We sell a system of magnetic building tiles for young children and want a car for it. It is a magnetic tile car: a body of see-through coloured tiles on a rolling base, which the child builds, pushes and pulls apart.

1. Volume: 100,000 sets a year.
2. Tiles must mate with those we already sell. The unit edge is 64 mm, the tile is 5.5 mm thick with a fully rounded edge, and the magnet is centred on each unit edge.
3. Any edge must attract any other, whichever way round the tile is held. Each joint should pull with 2 to 5 N.
4. For children of three and over, built without tools. The more they can put together and take apart by hand, the better. No magnet may come free in use or abuse. EN 71-1 and ASTM F963 apply.
5. It is pushed by hand on hard floors and thin rugs, straight and round bends, without wheels scrubbing. Leave at least 10 mm under the base.
6. As a play feature, each rear wheel swings outward by at least 75 degrees to a second stance. It stays in either stance until pushed with 2 to 15 N at the wheel.
7. The car's floor takes a child's push of 30 N straight down, brief or left standing, without lasting harm.
8. Built, with its wheels straight, the car fits in 210 x 180 x 145 mm. It weighs no more than 450 g, so that a small child can lift it in one hand.
9. It should look like a buggy: bright metallic wheel faces, black tyres that grip, and mudguards at the rear.
10. This is a middle-priced toy. Cost matters, but not at the expense of magnet safety or of how the joints feel.

## Design

**What the numbers ask for**

The tile standard fixes most of the body: a 64 mm edge, 5.5 mm thick. A floor two units long, 128 x 64 mm, gives a car's proportions and leaves length for wheels inside 210 mm. On its front half, three triangles form faces of a square pyramid as the nose. On its rear half a square windscreen leans between two upright triangles. Two square fins, two cheeks and a roof triangle close the body. That is eight triangles, three squares and the floor.

The 30 N push is the main load. I put the front axle 46 mm ahead of the floor's middle and the rear axle 74 mm behind it, a wheelbase of 120 mm. A push on a rear corner puts 30 x 110/120 = 27.5 N on the rear pair. The nearer wheel, 56 mm off centre, takes 27.5 x (0.5 + 32/112) = 22 N. With the far wheel swung out it takes about 25 N, or 26 N with its share of the weight. At a front corner the floor overhangs the axle by 18 mm, so the car tips onto its front wheels. One of them then takes about 27 N, with its share of the weight.

**A magnet that always attracts**

A magnet fixed in the edge would repel half the time. I use a rod magnetised across its diameter, 3.5 x 14 mm, loose in a 3.8 mm pocket, so that it turns until unlike poles face. The outer wall is 1.55 mm, so two flat tiles hold their magnets 3.1 mm apart. A 4 mm rod would pull harder, but with the same play its pocket leaves only (5.5 - 4.3)/2 = 0.6 mm of plastic above it. The 3.5 mm rod leaves 0.85 mm. I keep that and buy the strongest common grade, N52. At 12 mm long it would pull two flat tiles together with only 1.9 N, so it is 14 mm long, for 1.9 x 14/12 = 2.2 N.

Each tile is two half shells in tinted clear-grade ABS. Snaps could be worked open, and a 5.5 mm tile has no depth for screws, so the halves are welded ultrasonically, round the outside and round every window. A ridge 0.3 mm high melts down. A tongue inside it locates the halves and keeps flash out of the pockets.

**Wheels that turn separately**

With a track of 97 mm, the outer front wheel travels 97 x π/2 = 152 mm further than the inner one in a quarter turn. One solid axle would drag a tyre that far, so all four wheels turn separately. The axles stay parallel, so in a bend the tyres still slip a little sideways. That misses the brief, so both front axles must sit on a beam that the child turns and that stays as set, since a loose one would swerve. How far it can turn clear of the floor has to be worked out, and it costs another moulding.

The lowest point of the base, two small feet under the rear, lies 15.2 mm below the axles. A 50 mm wheel would leave 9.8 mm under it and miss the 10 mm. A 60 mm wheel leaves 14.8 mm.

**Two wheel units**

One tray under the whole floor would be stiffer and need fewer tools. Two units give the child more to build: a front frame with two turning axles and a rear carrier with swinging forks. A plug 15 x 8 mm on the frame goes 20 mm into the carrier and latches with a 0.7 mm barb, so the base stands by itself. I estimate 11 N to click it in and 16 N to pull it out.

Each unit has four lugs that stand in a window of the floor and take the driving forces. Two sprung clips on the frame hook 0.8 mm over the window's edge. Three magnets in the carrier pull on those in the floor. All the barbs the child works are ramped, so they come apart.

**Front axles**

Each front wheel sits on its own headed steel pin, 4 mm thick, in two split bearings 26.3 mm apart. The wheel's middle is 19.5 mm outside the outer bearing, so the pin bends at 27 x 19.5/6.28 = 84 MPa, which is low for steel. The heads of the two pins lie back to back at the middle of the car. Both wheels can therefore be pressed on at once, and the force goes from head to head and not into the plastic.

**The swinging rear wheels**

Each rear wheel runs in a fork whose upright pivot is 42 mm ahead of the axle. The 26 N at the wheel makes 26 x 42 = 1,092 N mm there. A single pin 3.8 mm long in one ear would have to resist that over a few millimetres. With a pin above and below a 12 mm yoke, the pins' middles are 15.8 mm apart and each carries about 69 N. So the carrier has two ears a side, one on each shell.

Dogs on the fork meet blocks in the upper ear after 90 degrees. A tongue in the lower ear, 17.5 mm long and 2 mm thick, clicks a nose into notches in the yoke. It bends by up to 1.1 mm, a strain of 1.5 x 2 x 1.1/17.5² = 1.1 %. The straight-ahead notch lies 0.25 mm past the stop, so the nose presses the fork against it and the wheel doesn't wobble.

**Rims and tyres**

A tyre moulded onto its rim would need a second shot, and masking when the face is sprayed. I stretch separate TPE tyres by 2 % over two drums. A bead in the bore is trapped between the drums' ends, and three keys stop it creeping. The front wheel is a black inner rim and a silver disc. The rear wheel shows both sides, so it is two identical silver halves.

**Making it**

At 100,000 sets everything plastic is injection moulded. Frame, carrier, forks and rims are ABS, mostly with 1 degree or less of draft and walls near 2 mm. The fork needs three slides, for its wheel space, its hollow tubes and its louvres. The frame lid needs one at each end, for its loops. Discs and rear rims are sprayed silver with bores and pegs masked. Pins are cold headed, knurled and zinc plated, and one pin serves all four wheels. Magnets and six 2.9 x 9.5 mm tapping screws are bought.

**Assembly**

Magnets go into the tile bases, and the lids are welded on. Both pins lie in the upturned frame lid, the tray snaps over them and two screws lock it. The front rims are pressed on, the tyres stretched over, and the discs cemented in. The rear halves are cemented together inside their tyres, and each wheel is held in its fork while the pin is pressed through. Three magnets and then both forks go into the carrier's upper shell, and the lower shell closes it with four screws. The child clicks the two units together, clicks the floor onto them and builds the body up from there.

**Check against the brief**

1. Volume: every process suits it, though the solid rear tyre cools for about a minute and will set the pace of its tool, at 200,000/60 = 3,300 hours a year from one cavity. Capacity for the 1.2 million tiles has still to be planned.
2. Mating sizes: met, 64 and 5.5 mm with a fully round edge and the magnet centred.
3. Attraction: met, any edge attracts any other. Pull: to be tested. I expect 2.2 N between two flat tiles and 2.2 x (6.6/5.2)³ = 4.5 N for a tile laid on another, where the magnets' middles are 5.2 and not 6.6 mm apart; pull tests must prove both. Windscreen, rear sides, fins and roof are set so that their edges run parallel and meet within 0.05 mm. Standing 1 to 2 mm apart, they would pull with only 1.2 to 1.6 N.
4. Building by hand, and safety: to be tested. Every magnet is behind a weld or screws. A loose one would be a hazard under EN 71-1 and ASTM F963, so tiles and carrier must first pass their drop, torque, tension and impact tests. Pressing both floor clips in at once may take 45 N, so a child should press one side, then the other.
5. Rolling straight: the axles are drawn parallel, but a push on a hard floor and a thin rug must prove it. Bends: missed in part, since separate wheels don't drag lengthwise but nothing steers, so the tyres slip sideways. Clearance 14.8 mm, against 10: met.
6. Swing 90 degrees, against 75: met. The release force is estimated at 2 to 5 N, to be tested, with little margin at the low end; if it falls short, the notches' 55 degree flanks must be steeper. The tongue needs a life test. Swung out, the wheels are a pose and don't roll forwards.
7. 30 N: as a brief push, to be tested with both rear wheels straight, and missed with one swung out. I expect the lower ear to start yielding at 25 N a wheel, against 26 N on the other. As a lasting load it is missed too: the floor reaches its creep limit at about 27 N. The floor's bars must be wider, and the lower ears thicker except in their tongues, which would click too stiffly; both are to be sized for 30 N left standing and proved by a creep test. The lugs and clips then shift with the windows.
8. Size about 186 x 159 x 127 mm, inside 210 x 180 x 145: met. Mass estimated at 367 g, which leaves 83 g for the stronger floor and ears and the steering beam: not shown until these are drawn, and to be weighed with them.
9. Looks: silver faces, black tyres and rear mudguards are met. Grip depends on the TPE's hardness, still to be chosen and tried. Bosses behind the silver webs may leave slight sink marks, and must be thinned if they do.
10. Cost: not costed, and to be worked out before release. The 46 magnets and the spraying are where I would look first.

Some inside corners of frame, carrier and fork are still sharp, and the carrier's moulds shut off at under 2 degrees. Both should be settled with the toolmaker.

**A creeping floor and slipping tyres**

The stronger floor and ears and the steering beam aren't yet in the model that follows. All of them hold up its release, since each mends a missed target.

design.py (build123d, millimetres) builds the pieces and their assembly, and ends with product, the parts list, where each made piece names the folder of its shop programs. Its other words: bodies: what moves as one, the first standing still; joins: how the copies of a body hold; joints: a tree, each at 0 in the pose drawn; stops: copies that meet at the end of a range; followers: pushed along until they touch; rolls: how it runs on the floor; order: each copy with the way it comes from, and how far; show: about six seconds of the product at work; along: threaded on before the wire is fixed; limbs: a latch, tab or flap that bends as part of its piece; carries: the load of its use; yearly: how many are made in a year; spec: the ratings, loads, sizes and flows of such a product. Part 1 of 2:

FILE: design.py
"""Magnetic tile car: twelve tiles on a two-wheeled front frame and a rear carrier with two swinging wheel forks."""
from math import acos, atan, cos, degrees, radians, sin, sqrt, tan

from build123d import *


UP, DOWN = (Align.CENTER, Align.CENTER, Align.MIN), (Align.CENTER, Align.CENTER, Align.MAX)
DRAFT = 1
PLAY, PEG_PLAY = 0.3, 0.1  # on the diameter of what turns, and of the rear rims' cemented pegs
TIGHT = 0.05  # on the axle's plain diameter; its rolled knurl stands about 0.2 more and bites in

# Tiles mate by the building system's standard: a 64 mm unit edge with a magnet in its middle
EDGE, THICK = 64, 5.5
BAR, CORNER, WINDOW_CORNER, WINDOW_ROUND = 10, 7, 3, 2
TILE_WALL, TILE_FACE, TILE_RIB = 1.55, 1.6, 1
STEP, STEP_DEPTH, STEP_PLAY = 1, 0.6, 0.05  # a step locates the halves and keeps flash from the magnets
RIDGE, RIDGE_W = 0.3, 0.4  # the weld ridge stands proud of the seam and melts down by its whole height
PANEL_DEPTH, PANEL_RIM, PANEL_INNER_RIM, PANEL_BRIDGE, PANEL_LINE = 0.35, 2.9, 2.1, 21, 1
MAGNET_D, MAGNET_L = 3.5, 14
POCKET_D, POCKET_L = MAGNET_D + 0.3, MAGNET_L + 0.5
CRADLE = (POCKET_L + 2 * TILE_RIB, POCKET_D + 2 * TILE_RIB)
APOTHEM = {3: EDGE / 2 * tan(radians(30)), 4: EDGE / 2}
WINDOW = EDGE - 2 * BAR

# Wheels
WHEEL_R, RIM_R, RIM_WALL = 30, 24.4, 2
LIP, LIP_BREAK = 3.6, 0.6  # the silver lip is a little wide, to leave room for the groove behind it
CORING = 1  # across the round end of that groove
TYRE_GRIP, LEAD = 0.5, 0.4  # the tyre is stretched 2 % onto two drums, each with a lead-in
BEAD_W, BEAD_H = 3, 1.5  # the tyre's inner bead is caught between the drums' ends
PEGS, KEY_W = 3, 3  # as many keys as pegs: they stand in gaps of the bead and line the pegs up
POCKETS, POCKET_IN, POCKET_OUT, POCKET_DEPTH, POCKET_RIB = 6, 25.2, 27.2, 12, 1.4  # in the front tyre's inner flank
TREAD, CROWN = 1, 0.4
SPOKES = 6
PEG_D, PEG_L = 2.6, 3
FRONT_PEG_PLAY = 0.2  # front rim and disc come from two moulds, whose pitches differ by up to 0.15
GATE_ROOM = 0.5  # a recess in the disc's back clears the gate's vestige on the front rim's hub
HEAD_D, HEAD_H = 6, 1.2
AXLE_D, AXLE_L, HUB_D = 4, 46, 8
KNURL_L, BREAK = 7, 0.3
FRONT_X, FRONT_Y, FRONT_W, FRONT_DISH, FRONT_WEB_R, FRONT_SHOULDER = -46, 48.5, 17, 6, 19, 4.8
REAR_W, REAR_DISH, REAR_WEB_R, REAR_SHOULDER = 30, 5, 18, 1.6
FRONT_PEG_R, REAR_PEG_R, SPOKE_Z = 11, 12.5, -BEAD_W / 2
FRONT_WINDOW, REAR_WINDOW = [(8.3, 2.5), (14.5, 4.9), (17.6, 3)], [(6, 0), (16.3, -3.9), (16.3, 3.9)]
STUD_R, EYE_R, EYE_D = 6, 15.8, 3.4
RECESS_R, RECESS_L, RECESS_DEPTH = RIM_R - LIP - 0.2, 9, 1.5
FRONT_GROOVES, FRONT_GROOVE = 20, [(-1.9, 9), (1.9, 9), (1.8, 5.5), (0.8, 3.5), (0.5, 0.3), (-0.5, 0.3), (-0.8, 3.5), (-1.8, 5.5)]
REAR_GROOVES, REAR_GROOVE = 24, [(-1.7, 16), (1.7, 16), (1.5, 9.5), (0.4, 7), (0.2, 0.8), (-1, 0.8), (-1.2, 8)]

# Chassis: heights over the ground
SEAM, DECK = 29, 41
HIGH, AXLE_Z = DECK - SEAM, WHEEL_R - SEAM
LUG_D, LUG_H, LUG_AT = 5.6, 3, WINDOW / 2 - WINDOW_CORNER  # lugs in the corners of the floor's windows
SCREW_D, SCREW_L = 2.9, 9.5  # ST2.9 tapping screws

# Front frame
FRAME_L, FRAME_W, FRAME_WALL, LID = 57.4, 60, 2, 2
NOTCH_L, NOTCH_W = 8, 15
LOOP_Y, LOOP_W, LOOP_T, LOOP_BAR, LOOP_WINDOW = 13, 9.5, 1.4, 2, 5.5
BARB, BARB_PLAY = 0.6, 0.2
FRAME_AXLE = FRONT_X + EDGE / 2
HEAD_Y, TROUGH_R, CAP_W = HEAD_H + 0.15, HEAD_D / 2 + 0.5, 8  # the axles' heads back each other when the wheels are pressed on
RIB_Y = HEAD_Y + 0.35 + FRAME_WALL / 2
FRAME_SCREWS = [(-5, y) for y in (-14, 14)]
CLIP_X, CLIP_W, CLIP_T, CLIP_BARB = 5, 18, 2.2, 0.8
CLIP_Y, CLIP_ROOT, CLIP_WINDOW = WINDOW / 2 - 0.1, WINDOW / 2 - 0.25, 3
CLIP_FOOT, CLIP_LEAN = 2, 3  # a clip's ends run into the tray's floor in arcs, and lean where the mould's halves shut along them
CLIP_Z = HIGH + THICK - WINDOW_ROUND + WINDOW_ROUND * (sqrt(2) - 1)  # where the barb's 45 degree face, which lies on the window's round edge, leaves the window's wall
CLIP_FACE = [(CLIP_ROOT, FRAME_WALL), (CLIP_Y, CLIP_Z + CLIP_Y - WINDOW / 2), (WINDOW / 2 + CLIP_BARB, CLIP_Z + CLIP_BARB)]

# Rear carrier
CARRIER_L, CARRIER_W, WALL = 60, 62, 2
PIVOT_Y, PIVOT_D, PIVOT_L = 56, 5, 4
EAR, EAR_Z = 10, 6.2
EAR_PLAN = [(-19, 0), (-19, 36.5), (-EAR, 42), (-EAR, PIVOT_Y + 4.5), (-4.5, PIVOT_Y + EAR), (4.5, PIVOT_Y + EAR), (EAR, PIVOT_Y + 4.5), (EAR, 0)]
WEB_PLAN = [(-18.8, 31.3), (-13.2, 31.3), (-13.2, 35.5), (-7.8, 41.8), (-6.6, 40.7), (-11.6, 34.9), (-11.6, 31.3), (EAR - 0.2, 31.3)]
FLUTE_AT, FLUTE_W, FLUTE_DEPTH, FLUTE_FOOT = 23, 6, 0.9, 4
GRIP_Y, GRIP_PITCH, GRIPS, FOOT_X = 35.5, 2, 3, -10.5
SCREW_X, SCREW_Y, SCREW_SEAT = 12, 19, 3
SCREWS = [(x, y) for x in (-SCREW_X, SCREW_X) for y in (-SCREW_Y, SCREW_Y)]
TONGUE_W, TONGUE_L, SLIT, NOSE_L = 10, 17.5, 1.2, 2.8
TONGUE_CORNER, SLIT_END = 2, 1  # the slit runs round the tongue's tip in two arcs, and ends in round holes at its root
NOSE_FOOT = 1  # radius in which the nose runs into its tongue
HUMP_CORE = 3
DETENT_R, DETENT, DETENT_FLANK, PRELOAD = 7, 0.6, 55, 0.5  # presses with about 3 N, and lets go at about 4 N on the wheel
NOSE_TIP, BIAS = 0.4, 0.25  # the notches for running straight lie past the stop, so the nose presses the fork against it

# The frame's plug clicks into the carrier's socket at about 11 N and lets go at 16; the hold face is flat, since a pull draws the barb deeper
LINK_W, LINK_H, LINK_PLAY = 15, 8, 0.2
LINK_X, LINK_L = EDGE - CARRIER_L / 2, CARRIER_L / 2 - SCREW_X + WALL  # its shoulder, from the middle of the frame, and its depth in the carrier
LATCH_W, LATCH_T, LATCH_BARB, LATCH_HOLD, LATCH_LEAD = 8, 2.4, 0.7, 32, 42

# Fork, about its pivot at the height of the axle
TRAIL, SWING = 42, 90
STOP_IN, STOP_OUT, STOP_H, STOP_ARC = 4.5, 7.2, 3.2, (180 - SWING) / 2  # two dogs between two blocks
YOKE_H, YOKE_BACK, YOKE_ANGLE = 12, 10.5, 40
YOKE_Z = EAR_Z - YOKE_H / 2 - AXLE_Z  # the yoke bears on the upper ear; its end float lies below
FORK_IN, FORK_OUT = 16.3, 23.7
TUBE_D, TUBE_Y, TUBE_X, TUBE_BORE = 7.6, 19.7, 7, 4.2
STRUT_D, STRUT_Z = 5, 11
GUARD_R, GUARD_TOP, GUARD_SIDE, GUARD_ARC, GUARD_PLAN_R, GUARD_LAND = 37.5, 12.8, 19, 154, 24, 16
LOUVRES, LOUVRE_X, LOUVRE_PITCH, LOUVRE_W, LOUVRE_L = 3, TRAIL - 15, 4, 2, 21
VENT = [(2.5, 24.5), (11.5, 25.5), (11.5, 22.5), (7, 17.8), (2.5, 17.8)]

# Magnets of the carrier, under those of the floor
MAGNET_Z, CRADLE_RIB = HIGH - 1.1 - POCKET_D / 2, 1.2
CARRIER_SEATS = [Rot(0, 0, a) * Pos(0, WALL + 0.2 + POCKET_D / 2 - size / 2, MAGNET_Z) for a, size in ((0, CARRIER_W), (90, CARRIER_L), (180, CARRIER_W))]


def both_sides(points):
    """An outline from its half on the side of +y."""
    return [(x, -y) for x, y in points if y] + [(x, y) for x, y in points if y][::-1]


def turned(points):
    """A section of (radius, height) points, revolved about z."""
    with BuildPart() as ring:
        with BuildSketch(Plane.XZ):
            Polygon(*points, align=None)
        revolve()
    return ring.part


def rounded_triangle(apothem, corner):
    with BuildSketch() as triangle:
        RegularPolygon(2 * apothem, 3, rotation=90)
        fillet(triangle.vertices(), corner)
    return triangle.sketch


def frame(sides, units, outer, inner):
    """A tile's plan, drawn in by outer from its outline and by inner from its windows."""
    with BuildSketch() as plan:
        if sides == 3:
            add(rounded_triangle(APOTHEM[3] - outer, CORNER - outer))
            add(rounded_triangle(APOTHEM[3] - BAR + inner, WINDOW_CORNER + inner), mode=Mode.SUBTRACT)
        else:
            RectangleRounded(units * EDGE - 2 * outer, EDGE - 2 * outer, CORNER - outer)
            with GridLocations(EDGE, 0, units, 1):
                RectangleRounded(WINDOW + 2 * inner, WINDOW + 2 * inner, WINDOW_CORNER + inner, mode=Mode.SUBTRACT)
    return plan.sketch


def edge(sides, k, inset=THICK / 2):
    """The middle of edge k: x along it, y into the tile."""
    return Rot(0, 0, 360 / sides * k) * Pos(0, inset - APOTHEM[sides])


def seats(sides, units=1):
    """Where a tile's magnets lie. The floor has one more, in its cross bar."""
    inset = TILE_WALL + POCKET_D / 2
    if units == 1:
        return [edge(sides, k, inset) for k in range(sides)]
    return [Rot(0, 0, a) * Pos(EDGE / 2, 0) * edge(4, k, inset) for a in (0, 180) for k in range(3)] + [Rot(0, 0, 90)]


def tile_half(sides, units):
    """Half a tile, from the seam up: a hollow frame with round edges and a cradle for each magnet."""
    with BuildPart() as hollow:
        extrude(frame(sides, units, TILE_WALL, TILE_WALL), THICK / 2 - TILE_FACE)
        fillet(hollow.edges().group_by(Axis.Z)[-1], 1)
        with Locations(seats(sides, units)):
            Box(*CRADLE, THICK, mode=Mode.SUBTRACT)
    with BuildPart() as half:
        extrude(frame(sides, units, 0, 0), THICK / 2, both=True)
        fillet(half.faces().sort_by(Axis.Z)[-1].outer_wire().edges(), THICK / 2)
        fillet([e for wire in half.faces().sort_by(Axis.Z)[-1].inner_wires() for e in wire.edges()], WINDOW_ROUND)
        split(bisect_by=Plane.XY)
        add(hollow.part, mode=Mode.SUBTRACT)
        with Locations(seats(sides, units)):
            Cylinder(POCKET_D / 2, POCKET_L, rotation=(0, 90, 0), mode=Mode.SUBTRACT)
    return half.part


def weld_ridges(sides, units):
    """An energy director round the middle of the seam's land, on the outer wall and on each window wall. It is drawn as moulded, so it stands in the lid by its whole height."""
    outer, inner = (STEP - RIDGE_W) / 2, (STEP + RIDGE_W) / 2
    with BuildPart() as ridges:
        with BuildSketch():
            add(frame(sides, units, outer, outer))
            add(frame(sides, units, inner, inner), mode=Mode.SUBTRACT)
        extrude(amount=RIDGE, both=True)
        for crest in ridges.faces().group_by(Axis.Z)[0]:
            chamfer(crest.edges(), RIDGE_W / 2 - 0.01, RIDGE, reference=crest)
    return ridges.part


def tile_base(sides, units=1):
    """The half whose face is sunk between its rims and magnet pockets, with a rebate and a weld ridge on the outer wall and the window wall."""
    with BuildPart() as base:
        add([tile_half(sides, units), weld_ridges(sides, units)])
        with BuildSketch():
            add(frame(sides, units, STEP, STEP))
            add(frame(sides, units, TILE_WALL + 0.1, TILE_WALL + 0.1), mode=Mode.SUBTRACT)
        extrude(amount=STEP_DEPTH, mode=Mode.SUBTRACT)
        with BuildSketch(Plane.XY.offset(THICK / 2)):
            add(frame(sides, units, PANEL_RIM, PANEL_INNER_RIM))
            with Locations(seats(sides, units)):
                Rectangle(*CRADLE, mode=Mode.SUBTRACT)
        extrude(amount=-PANEL_DEPTH, mode=Mode.SUBTRACT)
    return base.part


def tile_lid(sides, units=1):
    """The half with a sunk panel in each corner and a line round each magnet pocket. A tongue on each wall enters the base's rebate before the ridge touches."""
    with BuildPart() as tongues:
        with BuildSketch():
            add(frame(sides, units, STEP + STEP_PLAY, STEP + STEP_PLAY))
            add(frame(sides, units, TILE_WALL, TILE_WALL), mode=Mode.SUBTRACT)
        extrude(amount=STEP_PLAY - STEP_DEPTH)
        chamfer(tongues.edges().group_by(Axis.Z)[0], 0.1)
    with BuildPart() as lid:
        add([tile_half(sides, units), tongues.part])
        with BuildSketch(Plane.XY.offset(THICK / 2)):
            add(frame(sides, units, PANEL_RIM, PANEL_INNER_RIM))
            with Locations(seats(sides, units)):
                Rectangle(PANEL_BRIDGE, 2 * BAR, mode=Mode.SUBTRACT)
                Rectangle(CRADLE[0] + PANEL_LINE, POCKET_D + 2 * PANEL_LINE)
                Rectangle(CRADLE[0] - PANEL_LINE + 0.4, POCKET_D, mode=Mode.SUBTRACT)
            add(frame(sides, units, PANEL_RIM, PANEL_INNER_RIM), mode=Mode.INTERSECT)
        extrude(amount=-PANEL_DEPTH, mode=Mode.SUBTRACT)
    return lid.part


def make_triangle_base():
    return tile_base(3)


def make_triangle_lid():
    return tile_lid(3)


def make_square_base():
    return tile_base(4)


def make_square_lid():
    return tile_lid(4)


def make_floor_base():
    return tile_base(4, 2)


def make_floor_lid():
    return tile_lid(4, 2)


def make_magnet():
    with BuildPart() as magnet:
        Cylinder(MAGNET_D / 2, MAGNET_L, rotation=(0, 90, 0))
    return magnet.part


def make_screw():
    with BuildPart() as screw:
        Cylinder(5.5 / 2, 2.4, align=UP)
        fillet(screw.edges().sort_by(Axis.Z)[-1], 1)
        Cylinder(SCREW_D / 2, SCREW_L, align=DOWN)
        with Locations((0, 0, 2.4)), PolarLocations(0, 2, angular_range=180):
            Box(3, 0.7, 3, mode=Mode.SUBTRACT)
    return screw.part


def make_axle():
    """The same pin serves all four wheels. The knurl that is rolled on its tip is drawn plain."""
    with BuildPart() as axle:
        Cylinder(HEAD_D / 2, HEAD_H, align=UP)
        Cylinder(AXLE_D / 2, AXLE_L, align=DOWN)
        rims = axle.edges().filter_by(GeomType.CIRCLE).sort_by(Axis.Z)
        chamfer([rims[0], rims[-1]], BREAK)
    return axle.part


def tyre_ring(width, shoulder, under, side):
    """The tyre's outside, drawn in by under at the tread and by side at each flank."""
    radius, half = WHEEL_R - under, width / 2 - side
    with BuildPart() as ring:
        with BuildSketch(Plane.XZ) as section:
            with BuildLine():
                tread = ThreePointArc((radius - CROWN, -half), (radius, 0), (radius - CROWN, half))
                Polyline(tread @ 1, (0, half), (0, -half), tread @ 0)
            make_face()
            fillet(section.vertices().group_by(Axis.X)[-1], max(shoulder - under, 0.6))
        revolve()
    return ring.part


def tyre(width, shoulder, groove, count):
    """A plain band with one bead round the middle of its bore. Staggered grooves narrow from both shoulders toward the middle."""
    bore = RIM_R - TYRE_GRIP
    waist = bore - (width - BEAD_W) / 2 * tan(radians(DRAFT))
    with BuildPart() as part:
        add(tyre_ring(width, shoulder, 0, 0))
        with BuildSketch(Plane.YZ.offset(WHEEL_R)):
            Polygon(*groove, align=None)
        cutter = extrude(amount=-3.5, mode=Mode.PRIVATE)
        with PolarLocations(0, count):
            add([cutter, Rot(0, 0, 180 / count) * Rot(180, 0, 0) * cutter], mode=Mode.SUBTRACT)
        add(tyre_ring(width, shoulder, TREAD, 0.4))
        add(turned(both_sides([(bore - BEAD_H, BEAD_W / 2), (waist, BEAD_W / 2), (bore, width / 2), (0, width / 2)])), mode=Mode.SUBTRACT)
        with PolarLocations(waist - 0.1, PEGS):
            Box(2 * BEAD_H, KEY_W, BEAD_W, align=(Align.MAX, Align.CENTER, Align.CENTER), mode=Mode.SUBTRACT)
    return part.part


def tyre_pockets():
    """A ring of pockets with ribs between them cores the front tyre out from its inner flank."""
    narrow = POCKET_DEPTH * tan(radians(DRAFT))
    with BuildPart() as pockets:
        add(turned([(POCKET_IN, 0), (POCKET_OUT, 0), (POCKET_OUT - narrow, POCKET_DEPTH), (POCKET_IN + narrow, POCKET_DEPTH)]))
        with BuildSketch(), PolarLocations(POCKET_IN, POCKETS):
            Rectangle(8, POCKET_RIB)
        extrude(amount=POCKET_DEPTH, taper=-DRAFT, mode=Mode.SUBTRACT)
    return Pos(0, 0, -FRONT_W / 2) * pockets.part


def make_front_tyre():
    with BuildPart() as front:
        add(tyre(FRONT_W, FRONT_SHOULDER, FRONT_GROOVE, FRONT_GROOVES))
        add(tyre_pockets(), mode=Mode.SUBTRACT)
    return front.part


def make_rear_tyre():
    return tyre(REAR_W, REAR_SHOULDER, REAR_GROOVE, REAR_GROOVES)


def drum(width):
    """The outside of a drum, as (radius, height) from the wheel's flank to the tyre's bead."""
    waist = RIM_R - (width - BEAD_W) / 2 * tan(radians(DRAFT))
    return [(RIM_R, width / 2), (waist, BEAD_W / 2 + 3 * LEAD), (waist - LEAD, BEAD_W / 2)]


def tyre_keys(align, radius=RIM_R - RIM_WALL + 0.7):
    """Teeth on the end of a drum, which reach to the middle of the wheel."""
    with BuildPart() as keys, PolarLocations(radius, PEGS):
        Box(1.15, KEY_W, BEAD_W / 2 + 3 * LEAD, align=align)
    return keys.part


def pegs(radius, z, angle):
    """Pegs with a lead-in, which hang from z."""
    with BuildPart() as pins:
        with Locations((0, 0, z)), PolarLocations(radius, PEGS, angle):
            Cylinder(PEG_D / 2, PEG_L, align=DOWN)
        chamfer(pins.edges().group_by(Axis.Z)[0], BREAK)
    return pins.part


def dish(width, depth, web_r):
    """A wheel's silver face: a cone as thick as the web rises to the lip, and from that hangs the thinner drum that carries the tyre."""
    top, web, cone_r = width / 2, width / 2 - depth, RIM_R - LIP - LIP_BREAK
    lean = atan((cone_r - web_r) / (depth - LIP_BREAK))
    groove_z = top - RIM_WALL - CORING / 2
    groove_r = web_r + (groove_z - web) * tan(lean) + (RIM_WALL + CORING / 2) / cos(lean)
    with BuildPart() as face:
        add(turned([(0, web), (web_r, web), (cone_r, top - LIP_BREAK), (RIM_R - LIP, top), *drum(width), (groove_r, BEAD_W / 2), (groove_r, web - RIM_WALL), (0, web - RIM_WALL)]))
        add(tyre_keys(UP, RIM_R - RIM_WALL / 2))
        with BuildSketch(Plane.XZ), Locations((groove_r, groove_z)):  # a groove between cone and drum cores the lip down to the wall
            Polygon((0, 0), (-top * tan(lean), -top), (top * tan(radians(DRAFT)), -top), align=None)
            offset(amount=CORING / 2)
        revolve(mode=Mode.SUBTRACT)
    return face.part


def make_front_disc():
    web = FRONT_W / 2 - FRONT_DISH
    with BuildSketch() as window:
        Polygon(*both_sides(FRONT_WINDOW), align=None)
        fillet(window.vertices(), 1.2)
    with BuildPart() as disc:
        add(dish(FRONT_W, FRONT_DISH, FRONT_WEB_R))
        with BuildSketch(), PolarLocations(0, SPOKES, 180 / SPOKES):
            add(window.sketch)
        extrude(amount=web, mode=Mode.SUBTRACT)
        with Locations((0, 0, web)):
            with PolarLocations(EYE_R, SPOKES):
                Hole(EYE_D / 2)
            with PolarLocations(STUD_R, SPOKES):
                Cone(1.3, 1, 0.9, align=UP)
            Cone(3.2, 2.4, 1, align=UP)
        with BuildSketch(Plane.XY.offset(FRONT_W / 2 - RECESS_DEPTH)):
            with PolarLocations(RECESS_R, SPOKES, 180 / SPOKES):
                Rectangle(LIP, RECESS_L)
            Circle(RECESS_R, mode=Mode.INTERSECT)
        extrude(amount=RECESS_DEPTH, mode=Mode.SUBTRACT)
        with Locations((0, 0, web - RIM_WALL)):
            Cone(HUB_D / 2 + GATE_ROOM, HUB_D / 2, GATE_ROOM, align=UP, mode=Mode.SUBTRACT)
        with Locations((0, 0, SPOKE_Z)), PolarLocations(FRONT_PEG_R, PEGS):
            Cone(PEG_D / 2 + 0.4, PEG_D / 2 + 0.5, web - RIM_WALL - SPOKE_Z, align=UP)
        add(pegs(FRONT_PEG_R, SPOKE_Z, 0))
    return disc.part

def make_front_rim():
    """The black inner half of a front wheel. Its hub reaches in to the frame, and is pressed on until the axle's tip meets the shoulder in its bore."""
    back, hub, tip = SPOKE_Z - PEG_L + 0.5, FRAME_W / 2 + 0.4 - FRONT_Y, HEAD_Y + AXLE_L - FRONT_Y
    bore, vent, cap = (AXLE_D - TIGHT) / 2, 1.2, tip + 1.5
    with BuildPart() as rim:
        add(turned([(RIM_R - RIM_WALL, -FRONT_W / 2), *((r, -z) for r, z in drum(FRONT_W)), (HUB_D / 2, SPOKE_Z), (HUB_D / 2 - 0.2, cap), (vent, cap), (vent, tip), (bore, tip),
                    (bore, tip - KNURL_L), (bore + 0.09, hub + 0.5), (bore + BREAK, hub), (HUB_D / 2, hub), (HUB_D / 2 + 0.2, back), (RIM_R - RIM_WALL - 0.3, back)]))
        add(tyre_keys(DOWN))
        with BuildSketch():
            Circle(RIM_R - RIM_WALL - 0.5)
            Circle(HUB_D / 2 + 3, mode=Mode.SUBTRACT)
            with PolarLocations(0, SPOKES // 2):
                Rectangle(2 * RIM_R, 3, mode=Mode.SUBTRACT)
            with PolarLocations(FRONT_PEG_R, PEGS):
                Circle(PEG_D, mode=Mode.SUBTRACT)
        extrude(amount=back, mode=Mode.SUBTRACT)
        with PolarLocations(FRONT_PEG_R, PEGS):
            Hole((PEG_D + FRONT_PEG_PLAY) / 2)
    return rim.part

def make_rear_rim():
    """Half a rear wheel: two of them meet hub to hub, each with its pegs cemented in the other's sockets."""
    back, bore = REAR_W / 2 - REAR_DISH - RIM_WALL, (AXLE_D + PLAY) / 2
    waist = back + RIM_WALL / 2
    with BuildPart() as rim:
        add(dish(REAR_W, REAR_DISH, REAR_WEB_R))
        Hole(HUB_D / 2 - 1)
        add(turned([(bore + 0.09, 0), (HUB_D / 2 - 0.2, 0), (HUB_D / 2, waist), (HUB_D / 2 - 0.2, FORK_IN - 0.2), (bore + 0.07, FORK_IN - 0.2), (bore, waist)]))
        with BuildSketch(), PolarLocations(0, SPOKES):
            Polygon(*REAR_WINDOW, align=None)
        extrude(amount=REAR_W / 2, mode=Mode.SUBTRACT)
        with PolarLocations(REAR_PEG_R, PEGS, 180 / SPOKES):  # pegs and sockets in turn
            Cone(PEG_D / 2 + 0.3, PEG_D / 2 + 0.4, back, align=UP)
        add(pegs(REAR_PEG_R, 0, 180 / SPOKES))
        with PolarLocations(REAR_PEG_R, PEGS, -180 / SPOKES):
            Cone(PEG_D, PEG_D + 0.1, back, align=UP)
            Cylinder((PEG_D + PEG_PLAY) / 2, PEG_L, align=UP, mode=Mode.SUBTRACT)
            Cone((PEG_D + PEG_PLAY) / 2, PEG_D / 2 - 0.1, back, align=UP, mode=Mode.SUBTRACT)
    return rim.part


def frame_plan(inset):
    with BuildSketch() as plan:
        Rectangle(FRAME_L - 2 * inset, FRAME_W - 2 * inset)
        with Locations((-FRAME_L / 2, 0)):
            Rectangle(2 * (NOTCH_L + inset), NOTCH_W + 2 * inset, mode=Mode.SUBTRACT)
        fillet(plan.vertices(), 0.6)
    return plan.sketch


def axle_slot():
    """Across the tray: the axles' half-round seats, and above them the slot for the lid's bearing caps."""
    with BuildSketch(Plane.XZ) as slot:
        with Locations((FRAME_AXLE, AXLE_Z)):
            Circle((AXLE_D + PLAY) / 2)
            Polygon((-CAP_W / 2, 0), (CAP_W / 2, 0), (CAP_W / 2 + 0.1, HIGH), (-CAP_W / 2 - 0.1, HIGH), align=None)
    return slot.sketch


def plug():
    """Two rails run out of the tray and close round a springy latch, whose barb clicks in behind the carrier's front wall."""
    start, tip, catch = FRAME_AXLE + CAP_W / 2 + 1, LINK_X + LINK_L, LINK_X + WALL + 0.1
    hold, lead = (LATCH_BARB / tan(radians(angle)) for angle in (LATCH_HOLD, LATCH_LEAD))
    with BuildSketch() as rails:
        with Locations((start, 0)):
            Rectangle(tip - start, LINK_W, align=(Align.MIN, Align.CENTER))
            fillet(rails.vertices().group_by(Axis.X)[-1], 1.5)
            Rectangle(tip - start - FRAME_WALL, LINK_W - 2 * FRAME_WALL, align=(Align.MIN, Align.CENTER), mode=Mode.SUBTRACT)
    with BuildPart() as link:
        extrude(rails.sketch, LOOP_BAR)
        extrude(Pos(0, 0, LOOP_BAR) * rails.sketch, HIGH - LID - LOOP_BAR, taper=DRAFT / 2)
        with BuildSketch(Plane.XZ):
            Polygon((LINK_X, HIGH), (LINK_X, LINK_H), (tip - 1.2, LINK_H), (tip, LINK_H - 1), (tip, HIGH), align=None)
        extrude(amount=LINK_W, both=True, mode=Mode.SUBTRACT)
        with BuildSketch(Plane.XZ):
            Polygon((LINK_X, 0), (catch, 0), (catch + hold, -LATCH_BARB), (catch + hold + 0.4, -LATCH_BARB), (catch + hold + 0.4 + lead, 0),
                    (tip - 1, 0), (tip - 1, LATCH_T), (LINK_X, LATCH_T), align=None)
        extrude(amount=LATCH_W / 2, both=True)
    return link.part


def clip_outline():
    """A clip and the floor under it, seen from the side."""
    half, foot, top = CLIP_W / 2, CLIP_W / 2 + CLIP_FOOT, 2 * HIGH
    with BuildSketch(Plane.XZ) as outline:
        with Locations((CLIP_X, FRAME_WALL)):
            Polygon(*[(x, z) for z, x in both_sides([(-FRAME_WALL, foot), (0, foot), (0, half), (top, half - top * tan(radians(CLIP_LEAN)))])], align=None)
        fillet(outline.vertices().group_by(Axis.Y)[1].sort_by(Axis.X)[1:3], CLIP_FOOT)
    return outline.sketch


def clip():
    """A springy arm that rises through the lid and hooks over the window's edge of the floor tile."""
    y, z = CLIP_FACE[-1]
    with BuildPart() as arm:
        with BuildSketch(Plane.YZ.offset(CLIP_X)):
            Polygon(*CLIP_FACE, (y - 0.05, z + 0.4), (y - 1.4, z + 2.4), (CLIP_ROOT - CLIP_T + 0.4, z + 2.4), (CLIP_ROOT - CLIP_T, FRAME_WALL), align=None)
        extrude(amount=CLIP_W, both=True)
        extrude(clip_outline(), FRAME_W, both=True, mode=Mode.INTERSECT)
    return arm.part


def clip_windows():
    """The openings in the tray under the clips' barbs. Their round ends lie beyond the clips' feet."""
    with BuildPart() as windows:
        with BuildSketch(), Locations((CLIP_X, 0)), GridLocations(0, 2 * CLIP_ROOT + CLIP_WINDOW, 1, 2):
            SlotCenterToCenter(CLIP_W + 2 * CLIP_FOOT, CLIP_WINDOW)
        extrude(amount=FRAME_WALL)
    return windows.part


def make_frame_tray():
    """The lower half of the front frame, with the clips for the floor and the plug for the carrier. Each axle turns in the side wall and in a rib that holds its head."""
    rim = HIGH - LID
    with BuildPart() as tray:
        with Locations((FRAME_AXLE, 0, AXLE_Z)):
            Cylinder(TROUGH_R + FRAME_WALL, FRAME_W, rotation=(90, 0, 0))
        Box(FRAME_L, FRAME_W, LOOP_BAR, align=UP)
        extrude(Pos(0, 0, LOOP_BAR) * frame_plan(0), -HIGH, taper=DRAFT, mode=Mode.INTERSECT)
        extrude(Pos(0, 0, LOOP_BAR) * frame_plan(0), rim - LOOP_BAR, taper=DRAFT / 2)
        extrude(Pos(0, 0, rim) * frame_plan(FRAME_WALL), FRAME_WALL - rim, taper=DRAFT / 2, mode=Mode.SUBTRACT)
        with Locations((FRAME_AXLE, 0, AXLE_Z)):
            Cylinder(TROUGH_R, FRAME_W - 2 * FRAME_WALL - 0.4, rotation=(90, 0, 0), mode=Mode.SUBTRACT)
            with GridLocations(0, 2 * RIB_Y, 1, 2):
                Cylinder(TROUGH_R + 0.3, FRAME_WALL, rotation=(90, 0, 0))
        extrude(axle_slot(), FRAME_W, both=True, mode=Mode.SUBTRACT)
        with BuildSketch(Plane.XZ):
            Polygon((FRAME_L / 2 - 1, LOOP_BAR), (FRAME_L / 2 + BARB, LOOP_BAR), (FRAME_L / 2 + BARB, 5), (FRAME_L / 2 - 0.2, 8.5), (FRAME_L / 2 - 1, 8.5), align=None)
        barb = extrude(amount=LOOP_WINDOW / 2 - 1, both=True, mode=Mode.PRIVATE)
        with GridLocations(0, 2 * LOOP_Y, 1, 2):
            add([barb, Rot(0, 0, 180) * barb])
        add([plug(), clip(), mirror(clip(), Plane.XZ, mode=Mode.PRIVATE)])
        add(clip_windows(), mode=Mode.SUBTRACT)
        with Locations(FRAME_SCREWS):
            Hole(SCREW_D / 2 + 0.15)
    return tray.part


def lugs():
    with BuildPart() as posts:
        with Locations((0, 0, HIGH)), GridLocations(2 * LUG_AT, 2 * LUG_AT, 2, 2):
            Cone(LUG_D / 2, LUG_D / 2 - 0.2, LUG_H, align=UP)
            Cylinder(LUG_D / 2 - 1.3, LUG_H, align=UP, mode=Mode.SUBTRACT)
    return posts.part


def screw_bosses(places, foot, ceiling):
    """Bosses that hang from a ceiling, with pilot holes for the screws."""
    with BuildPart() as bosses, Locations([(x, y, foot) for x, y in places]):
        Cone(SCREW_D + 0.1, SCREW_D + 0.3, ceiling - foot, align=UP)
        Cone(0.4 * SCREW_D + 0.02, 0.4 * SCREW_D - 0.08, SCREW_L, align=UP, mode=Mode.SUBTRACT)
    return bosses.part


def loop_windows():
    with BuildPart() as windows:
        with BuildSketch(Plane.YZ.offset(FRAME_L / 2)), Locations((0, LOOP_BAR - BARB_PLAY)), GridLocations(2 * LOOP_Y, 0, 2, 1):
            RectangleRounded(LOOP_WINDOW, HIGH - LID - LOOP_BAR, 0.8, align=(Align.CENTER, Align.MIN))
        extrude(amount=2 * LOOP_T)
        mirror(about=Plane.YZ)
    return windows.part


def make_frame_lid():
    """The top of the front frame: four loops snap over the tray's barbs, two screws lock it, and four half-round caps bear on the axles."""
    rim = HIGH - LID
    with BuildPart() as lid:
        extrude(Pos(0, 0, rim) * frame_plan(0), LID)
        with BuildSketch(Plane.XY.offset(HIGH)), GridLocations(FRAME_L + LOOP_T + 0.1, 2 * LOOP_Y, 2, 2):
            Rectangle(LOOP_T, LOOP_W)
        extrude(amount=-HIGH, taper=DRAFT / 2)
        with Locations((0, 0, rim)), GridLocations(FRAME_L, 2 * LOOP_Y, 2, 2):
            Box(1, LOOP_W - 0.4, LID, align=UP)
        add(loop_windows(), mode=Mode.SUBTRACT)
        with BuildSketch(Plane.XY.offset(rim)):
            for y in (RIB_Y, FRAME_W / 2 - FRAME_WALL / 2 - 0.1):
                with Locations((FRAME_AXLE, y), (FRAME_AXLE, -y)):
                    Rectangle(CAP_W - 0.1, FRAME_WALL - 0.1)
        extrude(amount=AXLE_Z - rim, taper=DRAFT / 2)
        with Locations((FRAME_AXLE, 0, AXLE_Z)):
            Cylinder((AXLE_D + PLAY) / 2, FRAME_W, rotation=(90, 0, 0), mode=Mode.SUBTRACT)
        with Locations((CLIP_X, 0, rim)), GridLocations(0, 2 * CLIP_Y - CLIP_T + CLIP_BARB, 1, 2):  # slots for the clips
            Box(CLIP_W + 0.4, CLIP_T + CLIP_BARB + 1, LID, align=UP, mode=Mode.SUBTRACT)
        add([lugs(), screw_bosses(FRAME_SCREWS, FRAME_WALL, rim)])
    return lid.part


def cradles(places, ceiling, reach):
    """Three ribs that hang from a ceiling round each magnet and reach toward the side wall."""
    with BuildPart() as ribs:
        with BuildSketch(Plane.XY.offset(ceiling)), Locations([Pos(0, 0, -MAGNET_Z) * place * Pos(0, -reach) for place in places]):
            Rectangle(POCKET_L + 2 * CRADLE_RIB, reach + POCKET_D / 2 + CRADLE_RIB, align=(Align.CENTER, Align.MIN))
            Rectangle(POCKET_L, reach + POCKET_D / 2, align=(Align.CENTER, Align.MIN), mode=Mode.SUBTRACT)
        extrude(amount=MAGNET_Z - POCKET_D / 2 - ceiling, taper=DRAFT / 2)
    return ribs.part


def ear_plan(inset):
    with BuildSketch() as plan:
        Polygon(*both_sides(EAR_PLAN), align=None)
        if inset:
            offset(amount=-inset, kind=Kind.INTERSECTION)
        fillet(plan.vertices(), 3 - inset)
    return plan.sketch


def flutes():
    """Upright grooves beside the carrier's front corners."""
    with BuildSketch() as grooves:
        with Locations((-FLUTE_AT, 0)), GridLocations(0, CARRIER_W, 1, 2):
            Rectangle(FLUTE_W, 2 * FLUTE_DEPTH)
        with Locations((-CARRIER_L / 2, 0)), GridLocations(0, 2 * FLUTE_AT, 1, 2):
            Rectangle(2 * FLUTE_DEPTH, FLUTE_W)
    return grooves.sketch


def carrier_half():
    """From the seam up: a hollow box with a hollow ear at each side, and a web under each ear."""
    ceiling = HIGH - WALL
    with BuildPart() as half:
        with BuildSketch():
            RectangleRounded(CARRIER_L, CARRIER_W, 3)
        extrude(amount=HIGH, taper=DRAFT)
        extrude(Pos(0, 0, EAR_Z) * ear_plan(0), HIGH - EAR_Z, taper=DRAFT)
        fillet(half.faces().sort_by(Axis.Z)[-1].edges(), 0.8)
        extrude(Pos(0, 0, EAR_Z) * ear_plan(WALL), ceiling - EAR_Z, taper=DRAFT, mode=Mode.SUBTRACT)
        with BuildSketch(Plane.XY.offset(ceiling)):
            Polygon(*both_sides(WEB_PLAN), align=None)
        extrude(amount=-ceiling, taper=DRAFT / 2)
        with BuildSketch():
            RectangleRounded(CARRIER_L - 2 * WALL, CARRIER_W - 2 * WALL, 1)
        extrude(amount=ceiling, taper=DRAFT, mode=Mode.SUBTRACT)
        with BuildSketch(Plane.XY.offset(ceiling)), Locations((-SCREW_X, 0)):  # a bulkhead between the front screws holds the plug's tip
            Rectangle(1.5, 2 * SCREW_Y - SCREW_D - 1)
        extrude(amount=-ceiling, taper=DRAFT / 2)
        with Locations((0, 0, EAR_Z)), GridLocations(0, 2 * PIVOT_Y, 1, 2):  # sockets of the forks' pivots
            Cone(PIVOT_D / 2 + 1.6, PIVOT_D / 2 + 1.7, ceiling - EAR_Z, align=UP)
            Cone((PIVOT_D + PLAY) / 2 + 0.04, (PIVOT_D + PLAY) / 2, PIVOT_L + 0.1, align=UP, mode=Mode.SUBTRACT)
        with Locations((0, 0, EAR_Z)), GridLocations(0, 2 * (PIVOT_Y + EAR), 1, 2):
            Box(2, 1.4, 2, align=UP, mode=Mode.SUBTRACT)
    return half.part


def fairing():
    """The hump on an upper ear, with a sunk panel on its back. Its foot stays inside the ear's round edge."""
    with BuildPart() as hump:
        with BuildSketch(Plane.YZ):
            with BuildLine():
                back = ThreePointArc((PIVOT_Y + 7.5, HIGH), (PIVOT_Y, HIGH + 3.7), (PIVOT_Y - 7, HIGH + 5.3))
                Polyline(back @ 1, (PIVOT_Y - 13, HIGH), back @ 0)
            make_face()
        extrude(amount=EAR, both=True)
        with BuildSketch(Plane.XZ):
            Polygon(*[(y, x) for x, y in both_sides([(HIGH + 6, 3.4), (HIGH + 2, 4.8), (HIGH - 0.5, 8)])], align=None)
        extrude(amount=2 * PIVOT_Y, both=True, mode=Mode.INTERSECT)
        extrude(Pos(0, 0, HIGH) * ear_plan(1), 6, taper=DRAFT, mode=Mode.INTERSECT)
        add(Pos(0, PIVOT_Y, HIGH) * Box(5, 11, 6, align=UP, mode=Mode.PRIVATE) - Pos(0, 0, -0.7) * hump.part, mode=Mode.SUBTRACT)
    return hump.part


def sector(inner, outer):
    """The plan of a dog or a block that stops a fork."""
    with BuildSketch() as plan:
        Polygon(*both_sides([(r, r * tan(radians(STOP_ARC / 2))) for r in (inner, outer)]), align=None)
    return plan.sketch


def link_slot():
    """The socket for the frame's plug, through the carrier's front wall and bulkhead."""
    with BuildPart() as slot:
        with BuildSketch(), Locations(((LINK_L - CARRIER_L) / 2, 0)):
            Rectangle(LINK_L + 1, LINK_W + LINK_PLAY + 0.05)
        extrude(amount=LINK_H + LINK_PLAY, taper=DRAFT / 2)
    return slot.part


def make_carrier_top():
    ceiling = HIGH - WALL
    with BuildPart() as top:
        add([carrier_half(), fairing(), Rot(0, 0, 180) * fairing(), lugs(), cradles(CARRIER_SEATS, ceiling, POCKET_D / 2 + WALL / 2)])
        extrude(flutes(), HIGH, taper=-DRAFT, mode=Mode.SUBTRACT)
        for side in (1, -1):
            with Locations((0, side * GRIP_Y, HIGH)), GridLocations(0, GRIP_PITCH, 1, GRIPS):
                Box(11, 1, 0.6, align=UP)
            with Locations([(0, side * y, ceiling) for y in (PIVOT_Y - 7.5, PIVOT_Y)]):  # cores under the hump
                Cone(PIVOT_D / 2, PIVOT_D / 2 - 0.3, HUMP_CORE, align=UP, mode=Mode.SUBTRACT)
            with BuildSketch(Plane.XY.offset(ceiling)), Locations((0, side * PIVOT_Y)), PolarLocations(0, 2, -side * STOP_ARC):  # stop blocks
                add(sector(STOP_IN - 1, EAR - 1.3))
                with Locations((STOP_OUT - 0.6, 0)):
                    Circle(1, mode=Mode.SUBTRACT)
            extrude(amount=EAR_Z - ceiling, taper=DRAFT / 2)
        add(link_slot(), mode=Mode.SUBTRACT)
        add(screw_bosses(SCREWS, -1, ceiling))
        with Locations(CARRIER_SEATS):
            Cylinder(POCKET_D / 2, POCKET_L, rotation=(0, 90, 0), mode=Mode.SUBTRACT)
    return top.part


def tongue_slit():
    """The slit that frees a detent's tongue, from its root toward +y."""
    with BuildSketch() as slit:
        with Locations((0, SLIT_END)):
            for gap, mode in ((SLIT, Mode.ADD), (0, Mode.SUBTRACT)):
                Rectangle(TONGUE_W + 2 * gap, TONGUE_L + NOSE_L / 2 - SLIT_END + gap, align=(Align.CENTER, Align.MIN), mode=mode)
                fillet(slit.vertices(Select.LAST).group_by(Axis.Y)[-1], TONGUE_CORNER + gap)
            with GridLocations(TONGUE_W + 2 * SLIT_END, 0, 2, 1):
                Circle(SLIT_END)
    return slit.sketch


def make_carrier_bottom():
    """Drawn upside down. In each ear a springy tongue carries the nose that clicks into the fork."""
    ceiling, tip = HIGH - WALL, PIVOT_Y - DETENT_R + NOSE_L / 2
    point = YOKE_H - EAR_Z - DETENT - PRELOAD  # drawn into the notch by the preload, with the fork up against the upper ear
    with BuildPart() as bottom:
        add(carrier_half())
        extrude(flutes(), FLUTE_FOOT, taper=DRAFT, mode=Mode.SUBTRACT)
        with Locations(SCREWS):  # screw wells
            Cone(SCREW_D + 1.6, SCREW_D + 1.9, ceiling, align=UP)
            Cylinder(SCREW_D + 0.2, 1, align=UP, mode=Mode.SUBTRACT)
            Hole(SCREW_D / 2 + 0.15)
            with Locations((0, 0, SCREW_SEAT)):
                Cone(SCREW_D + 0.2, SCREW_D + 0.4, HIGH - SCREW_SEAT, align=UP, mode=Mode.SUBTRACT)
        with BuildSketch(Plane.XY.offset(ceiling)), Locations([Pos(0, 0, -MAGNET_Z) * seat for seat in CARRIER_SEATS]):
            with Locations((0, -0.4)):  # fingers that reach up under the magnets
                Rectangle(1.6, 4.4)
        extrude(amount=-ceiling, taper=DRAFT / 2)
        with BuildSketch(), Locations([Pos(0, 0, -MAGNET_Z) * seat for seat in CARRIER_SEATS]):
            Rectangle(1.4, 3)
        extrude(amount=POCKET_D / 2 - MAGNET_Z, taper=DRAFT / 2)
        with BuildSketch(Plane.XZ.offset(-tip)):
            Polygon(*[(y, x) for x, y in both_sides([(point, NOSE_TIP / 2), (EAR_Z + 0.3, NOSE_TIP / 2 + (EAR_Z + 0.3 - point) / tan(radians(DETENT_FLANK))), (ceiling, 2)])], align=None)
        nose = extrude(amount=NOSE_L, mode=Mode.PRIVATE)
        with PolarLocations(0, 2):
            add(nose)
        fillet([e for e in bottom.edges(Select.LAST).group_by(Axis.Z)[-1] if abs(e.center().Y) < tip - NOSE_L / 4], NOSE_FOOT)
        with BuildSketch(Plane.XY.offset(HIGH)), PolarLocations(0, 2), Locations((0, PIVOT_Y - DETENT_R - TONGUE_L)):
            add(tongue_slit())
        extrude(amount=-WALL, mode=Mode.SUBTRACT)
        with Locations((FOOT_X, 0, HIGH)), GridLocations(0, 2 * GRIP_Y, 1, 2):
            Box(5, 5, 2.2, align=UP)
            Box(2.4, 2.4, 2.2, align=UP, mode=Mode.SUBTRACT)
    return bottom.part


def rod(d, z, start, end):
    """A rod along the fork's arm: round outside, flat toward the wheel."""
    with BuildPart() as part:
        with BuildSketch(Plane.YZ.offset(start)), Locations((TUBE_Y, z)):
            Circle(d / 2)
            Polygon((0, -d / 2), (0, d / 2), (-5, d / 2 + 0.1), (-5, -d / 2 - 0.1), align=None)
        extrude(amount=end - start)
        split(bisect_by=Plane((start + 0.2, TUBE_Y, 0), z_dir=(1, -tan(radians(DRAFT)), 0)))
    return part.part


def fork_arm():
    """One side of the fork: the axle plate, the tube, the mock damper, and the stay up to the mudguard."""
    inside = Plane.XZ.offset(1 - FORK_IN).shift_origin((TRAIL, FORK_IN - 1, 0))
    with BuildPart() as arm:
        with BuildSketch(inside):
            with BuildLine():
                nose = CenterArc((0, 0), 5.5, -130, 170)
                Polyline(nose @ 1, (-6, 12.5), (-19, 10.5), (-11, 4.5), (-11, 2), nose @ 0)
            make_face()
        extrude(amount=FORK_IN - 1 - FORK_OUT, taper=DRAFT)
        with BuildSketch(inside):
            Polygon((-6.5, STRUT_Z), (-18, 25), (-28, 16), (-27.5, 13), (-21, STRUT_Z), align=None)
        extrude(amount=FORK_IN - 1 - GUARD_SIDE)
        with BuildSketch(inside):
            Polygon((-4.8, STRUT_Z), (-17, 24.8), (-18.6, 23.4), (-7.6, STRUT_Z), align=None)
        extrude(amount=FORK_IN - 2.2 - GUARD_SIDE, taper=DRAFT)
        add([rod(TUBE_D, 0, TUBE_X, TRAIL - 2), rod(STRUT_D, STRUT_Z, TRAIL - 22, TRAIL - 7)])
        add(plate_core(), mode=Mode.SUBTRACT)
    return arm.part


def plate_core():
    """A groove that cores out the back of the axle plate."""
    with BuildPart() as groove:
        with BuildSketch(Plane.YZ.offset(2 * TRAIL)), Locations((FORK_IN, 6.6)):
            Rectangle(10.4, 5.6)
        extrude(amount=-TRAIL - 19.5, taper=DRAFT / 2)
    return groove.part


def yoke_core():
    """The hollow of the yoke, open toward the wheel."""
    with BuildPart() as hollow:
        for x, wide, high in ((-6, 9, YOKE_H - 4.8), (YOKE_BACK, 2 * FORK_IN - 1, YOKE_H - 4.4)):
            with BuildSketch(Plane.YZ.offset(x)), Locations((0, YOKE_Z)):
                Rectangle(wide, high)
        loft()
    return hollow.part

def wheel_room():
    """The space between the fork's arms and under its mudguard; it widens toward the rear."""
    with BuildPart() as room:
        with BuildSketch():
            Polygon(*both_sides([(YOKE_BACK, FORK_IN - 0.1), (2 * TRAIL, FORK_IN + 0.6)]), align=None)
        extrude(amount=GUARD_R, both=True)
        r, top = GUARD_R - WALL, GUARD_TOP - 0.6
        add(Pos(TRAIL, 0) * Rot(90, 0, 0) * turned([(0, -top - 7), (r - 3.8, -top - 7), (r, -top), (r + 0.3, 0), (r, top), (r - 3.8, top + 7), (0, top + 7)]), mode=Mode.INTERSECT)
    return room.part

def make_fork():
    """Yoke, arms and mudguard in one moulding. The same fork serves both sides."""
    middle, axle = YOKE_Z, Axis((TRAIL, 0, 0), (0, -1, 0))
    tangent = (-EAR * sin(radians(YOKE_ANGLE)), EAR * cos(radians(YOKE_ANGLE)))
    slope = tan(radians(DETENT_FLANK))
    deep = DETENT + (NOSE_TIP / 2 + BIAS) * slope + 0.1
    with BuildPart() as guard:
        with BuildSketch(Plane.XY.shift_origin((TRAIL, 0, 0))):
            with BuildLine():
                crown = ThreePointArc((GUARD_R, -GUARD_TOP), (GUARD_R + 0.4, 0), (GUARD_R, GUARD_TOP))
                Polyline(crown @ 1, (GUARD_R - 3, GUARD_SIDE), (WHEEL_R - 0.5, GUARD_SIDE), (WHEEL_R - 0.5, -GUARD_SIDE), (GUARD_R - 3, -GUARD_SIDE), crown @ 0)
            make_face()
        revolve(axis=axle, revolution_arc=GUARD_ARC)
        with BuildSketch(), Locations((LOUVRE_X - GUARD_PLAN_R / 2, 0)):
            Circle(GUARD_PLAN_R)
        extrude(amount=2 * GUARD_R, mode=Mode.INTERSECT)
        with Locations((YOKE_BACK, 0, GUARD_LAND)):  # blunts the lower edge
            Box(3, 2 * FORK_IN - 0.2, 3, align=(Align.MAX, Align.CENTER, Align.MAX), mode=Mode.SUBTRACT)
        with Locations((LOUVRE_X, 0, WHEEL_R - 5)), GridLocations(LOUVRE_PITCH, 0, LOUVRES, 1):
            Box(LOUVRE_W, LOUVRE_L, GUARD_R, align=UP, mode=Mode.SUBTRACT)
        fillet([e for e in guard.edges(Select.LAST) if e.length > LOUVRE_L / 3 and e.geom_type != GeomType.LINE and e.bounding_box().size.X < 0.1], 0.4)  # the louvres' outer edges
        with BuildSketch(Plane.YZ) as vents:
            Polygon(*VENT, align=None)
            mirror(about=Plane.YZ)
        add(extrude(vents.sketch, TRAIL / 2, mode=Mode.PRIVATE) - Pos(TRAIL, 0) * Cylinder(GUARD_R - 0.6, TRAIL, rotation=(90, 0, 0), mode=Mode.PRIVATE), mode=Mode.SUBTRACT)
    with BuildPart() as yoke:
        with BuildSketch(Plane.XY.offset(middle)):
            Circle(EAR)
            Polygon(*both_sides([tangent, (tangent[0] + (TUBE_Y - tangent[1]) / tan(radians(YOKE_ANGLE)), TUBE_Y), (YOKE_BACK + 2.5, TUBE_Y)]), align=None)
        extrude(amount=YOKE_H, both=True)
        with BuildSketch(Plane.YZ), Locations((0, middle)):
            Polygon(*both_sides([(-FORK_OUT, YOKE_H / 2 - 0.3), (0, YOKE_H / 2), (FORK_OUT, YOKE_H / 2 - 0.3)]), align=None)
        extrude(amount=TRAIL, both=True, mode=Mode.INTERSECT)
        with Locations((-EAR, 0, middle)):
            Box(3, 2.6, 8, mode=Mode.SUBTRACT)
        with BuildSketch(Plane.YZ.offset(-EAR - 5)), Locations((0, middle - YOKE_H / 2)):  # detent notches
            Polygon((0, deep), (-deep / slope, 0), (0, -deep), (deep / slope, 0), align=None)
        notch = extrude(amount=EAR + 0.4, taper=DRAFT / 2, mode=Mode.PRIVATE)
        add([Pos(0, 0, -BIAS * slope) * notch, *(Pos(BIAS, 0) * Rot(0, 0, a) * notch for a in (-SWING, SWING))], mode=Mode.SUBTRACT)
        for way in (1, -1):  # pivot pins
            with BuildSketch(Plane.XY.offset(middle + way * (YOKE_H / 2 - 1))):
                Circle(PIVOT_D / 2)
            extrude(amount=way * (PIVOT_L + 0.8))
        with BuildSketch(Plane.XY.offset(middle + YOKE_H / 2 - 1)), PolarLocations(0, 2):  # stop dogs
            add(sector(STOP_IN, STOP_OUT))
        extrude(amount=STOP_H + 1)
    with BuildPart() as fork:
        add([yoke.part, guard.part, fork_arm(), mirror(fork_arm(), Plane.XZ, mode=Mode.PRIVATE)])
        add([wheel_room(), yoke_core()], mode=Mode.SUBTRACT)
        with Locations(Plane.YZ), GridLocations(2 * TUBE_Y, 0, 2, 1):
            Cone(TUBE_BORE / 2 + 0.1, TUBE_BORE / 2 - 0.3, TRAIL - 3.5, align=UP, mode=Mode.SUBTRACT)
        with Locations(Plane.ZX.shift_origin((TRAIL, 0, 0))):
            Cone(AXLE_D / 2, AXLE_D / 2 + 0.22, FORK_OUT, align=UP, mode=Mode.SUBTRACT)
            Cylinder((AXLE_D - TIGHT) / 2, FORK_OUT, align=DOWN, mode=Mode.SUBTRACT)
            with Locations((0, 0, FORK_OUT)):
                Cone(HEAD_D / 2 + 0.15, HEAD_D / 2 + 0.25, HEAD_H, align=DOWN, mode=Mode.SUBTRACT)
    return fork.part


def hinged(on, sides, roll, fold, skew=0):
    """A tile that clings to the edge on: its round edge has rolled round that one by roll, and it stands at fold."""
    return on * Rot(roll, 0, 0) * Pos(0, 0, THICK) * Rot(0, 0, skew) * Rot(fold - roll, 0, 0) * edge(sides, 0).inverse()


def far(place):
    """The same place on the other side of the car."""
    o, x, z = (getattr(Plane(place), name) for name in ("origin", "x_dir", "z_dir"))
    return Plane((o.X, -o.Y, o.Z), (-x.X, x.Y, -x.Z), (z.X, -z.Y, z.Z)).location


OVER = Rot(0, 180, 0)
FLOOR = Pos(0, 0, DECK + THICK / 2)
PYRAMID = degrees(acos(1 / sqrt(3)))
NOSE, WING = (hinged(FLOOR * Pos(-EDGE / 2, 0) * edge(4, k), 3, roll=20, fold=PYRAMID) for k in (3, 0))
# The sides stand at 90 degrees to the floor, the screen at 60 and the roof at 30, and the fins fold in by 30 from the sides, so that the edges where they meet are parallel and touch
SIDE = hinged(FLOOR * Pos(EDGE / 2, 0) * edge(4, 0), 3, roll=15, fold=90)
SCREEN = hinged(FLOOR * Pos(-1.3, 0) * Rot(0, 0, -90), 4, roll=0, fold=60)
CHEEK = hinged(WING * edge(3, 1), 3, roll=54, fold=148.5, skew=-6)
FIN = hinged(SIDE * edge(3, 1), 4, roll=75.8, fold=210)
ROOF = hinged(SCREEN * edge(4, 2), 3, roll=127, fold=210)

SILVER = "#dcdde2 paint"
TINTS = {"Red": "#ea3440", "Orange": "#ff8a1e", "Yellow": "#fbd900", "Green": "#6cc81e", "Purple": "#a05cc0", "Cyan": "#00b0e6", "Blue": "#1458c8"}
TILES = {  # in the order of building: place, shape, tints of lid and base, what it clings to, and the way it is pulled off
    "floor": (FLOOR * OVER, "floor", "Cyan", "Blue", None, (0, 0, 1)),
    "near side": (SIDE, "triangle", "Cyan", "Blue", "floor", (0, 0, 1)),
    "far side": (far(SIDE) * OVER, "triangle", "Orange", "Yellow", "floor", (0, 0, 1)),
    "screen": (SCREEN, "square", "Green", "Purple", "floor", (-1, 0, 1)),
    "near wing": (WING * OVER, "triangle", "Red", "Orange", "floor", (0, -1, 2)),
    "far wing": (far(WING) * OVER, "triangle", "Cyan", "Blue", "floor", (0, 1, 2)),
    "nose": (NOSE, "triangle", "Red", "Orange", "floor", (-1, 0, 1)),
    "near cheek": (CHEEK, "triangle", "Orange", "Yellow", "near wing", (-1, -2, 2)),
    "far cheek": (far(CHEEK) * OVER, "triangle", "Purple", "Green", "far wing", (-1, 2, 2)),
    "near fin": (FIN, "square", "Cyan", "Blue", "near side", (1, 0, 4)),
    "far fin": (far(FIN), "square", "Cyan", "Blue", "far side", (1, 0, 4)),
    "roof": (ROOF * OVER, "triangle", "Purple", "Green", "screen", (0, 0, 1)),
}
TILE_SEATS = {"triangle": seats(3), "square": seats(4), "floor": seats(4, 2)}
FRAME, CARRIER = Pos(-EDGE / 2, 0, SEAM), Pos(EDGE / 2, 0, SEAM)
TILE_MAGNETS = [place * seat for place, shape, *_ in TILES.values() for seat in TILE_SEATS[shape]]
CHASSIS_MAGNETS = [CARRIER * seat for seat in CARRIER_SEATS]
FORKS = [Pos(EDGE / 2, side * PIVOT_Y, WHEEL_R) for side in (-1, 1)]
FRONT_WHEELS = [Pos(FRONT_X, side * FRONT_Y, WHEEL_R) * Rot(-90 * side, 0, 0) for side in (-1, 1)]
REAR_WHEELS = [place * Pos(TRAIL, 0) * Rot(90, 0, 0) * Rot(0, 0, 20) for place in FORKS]


def lids(tint, shape):
    return [place for place, kind, lid, base, *_ in TILES.values() if (kind, lid) == (shape, tint)]


def bases(tint, shape):
    return [place * OVER for place, kind, lid, base, *_ in TILES.values() if (kind, base) == (shape, tint)]
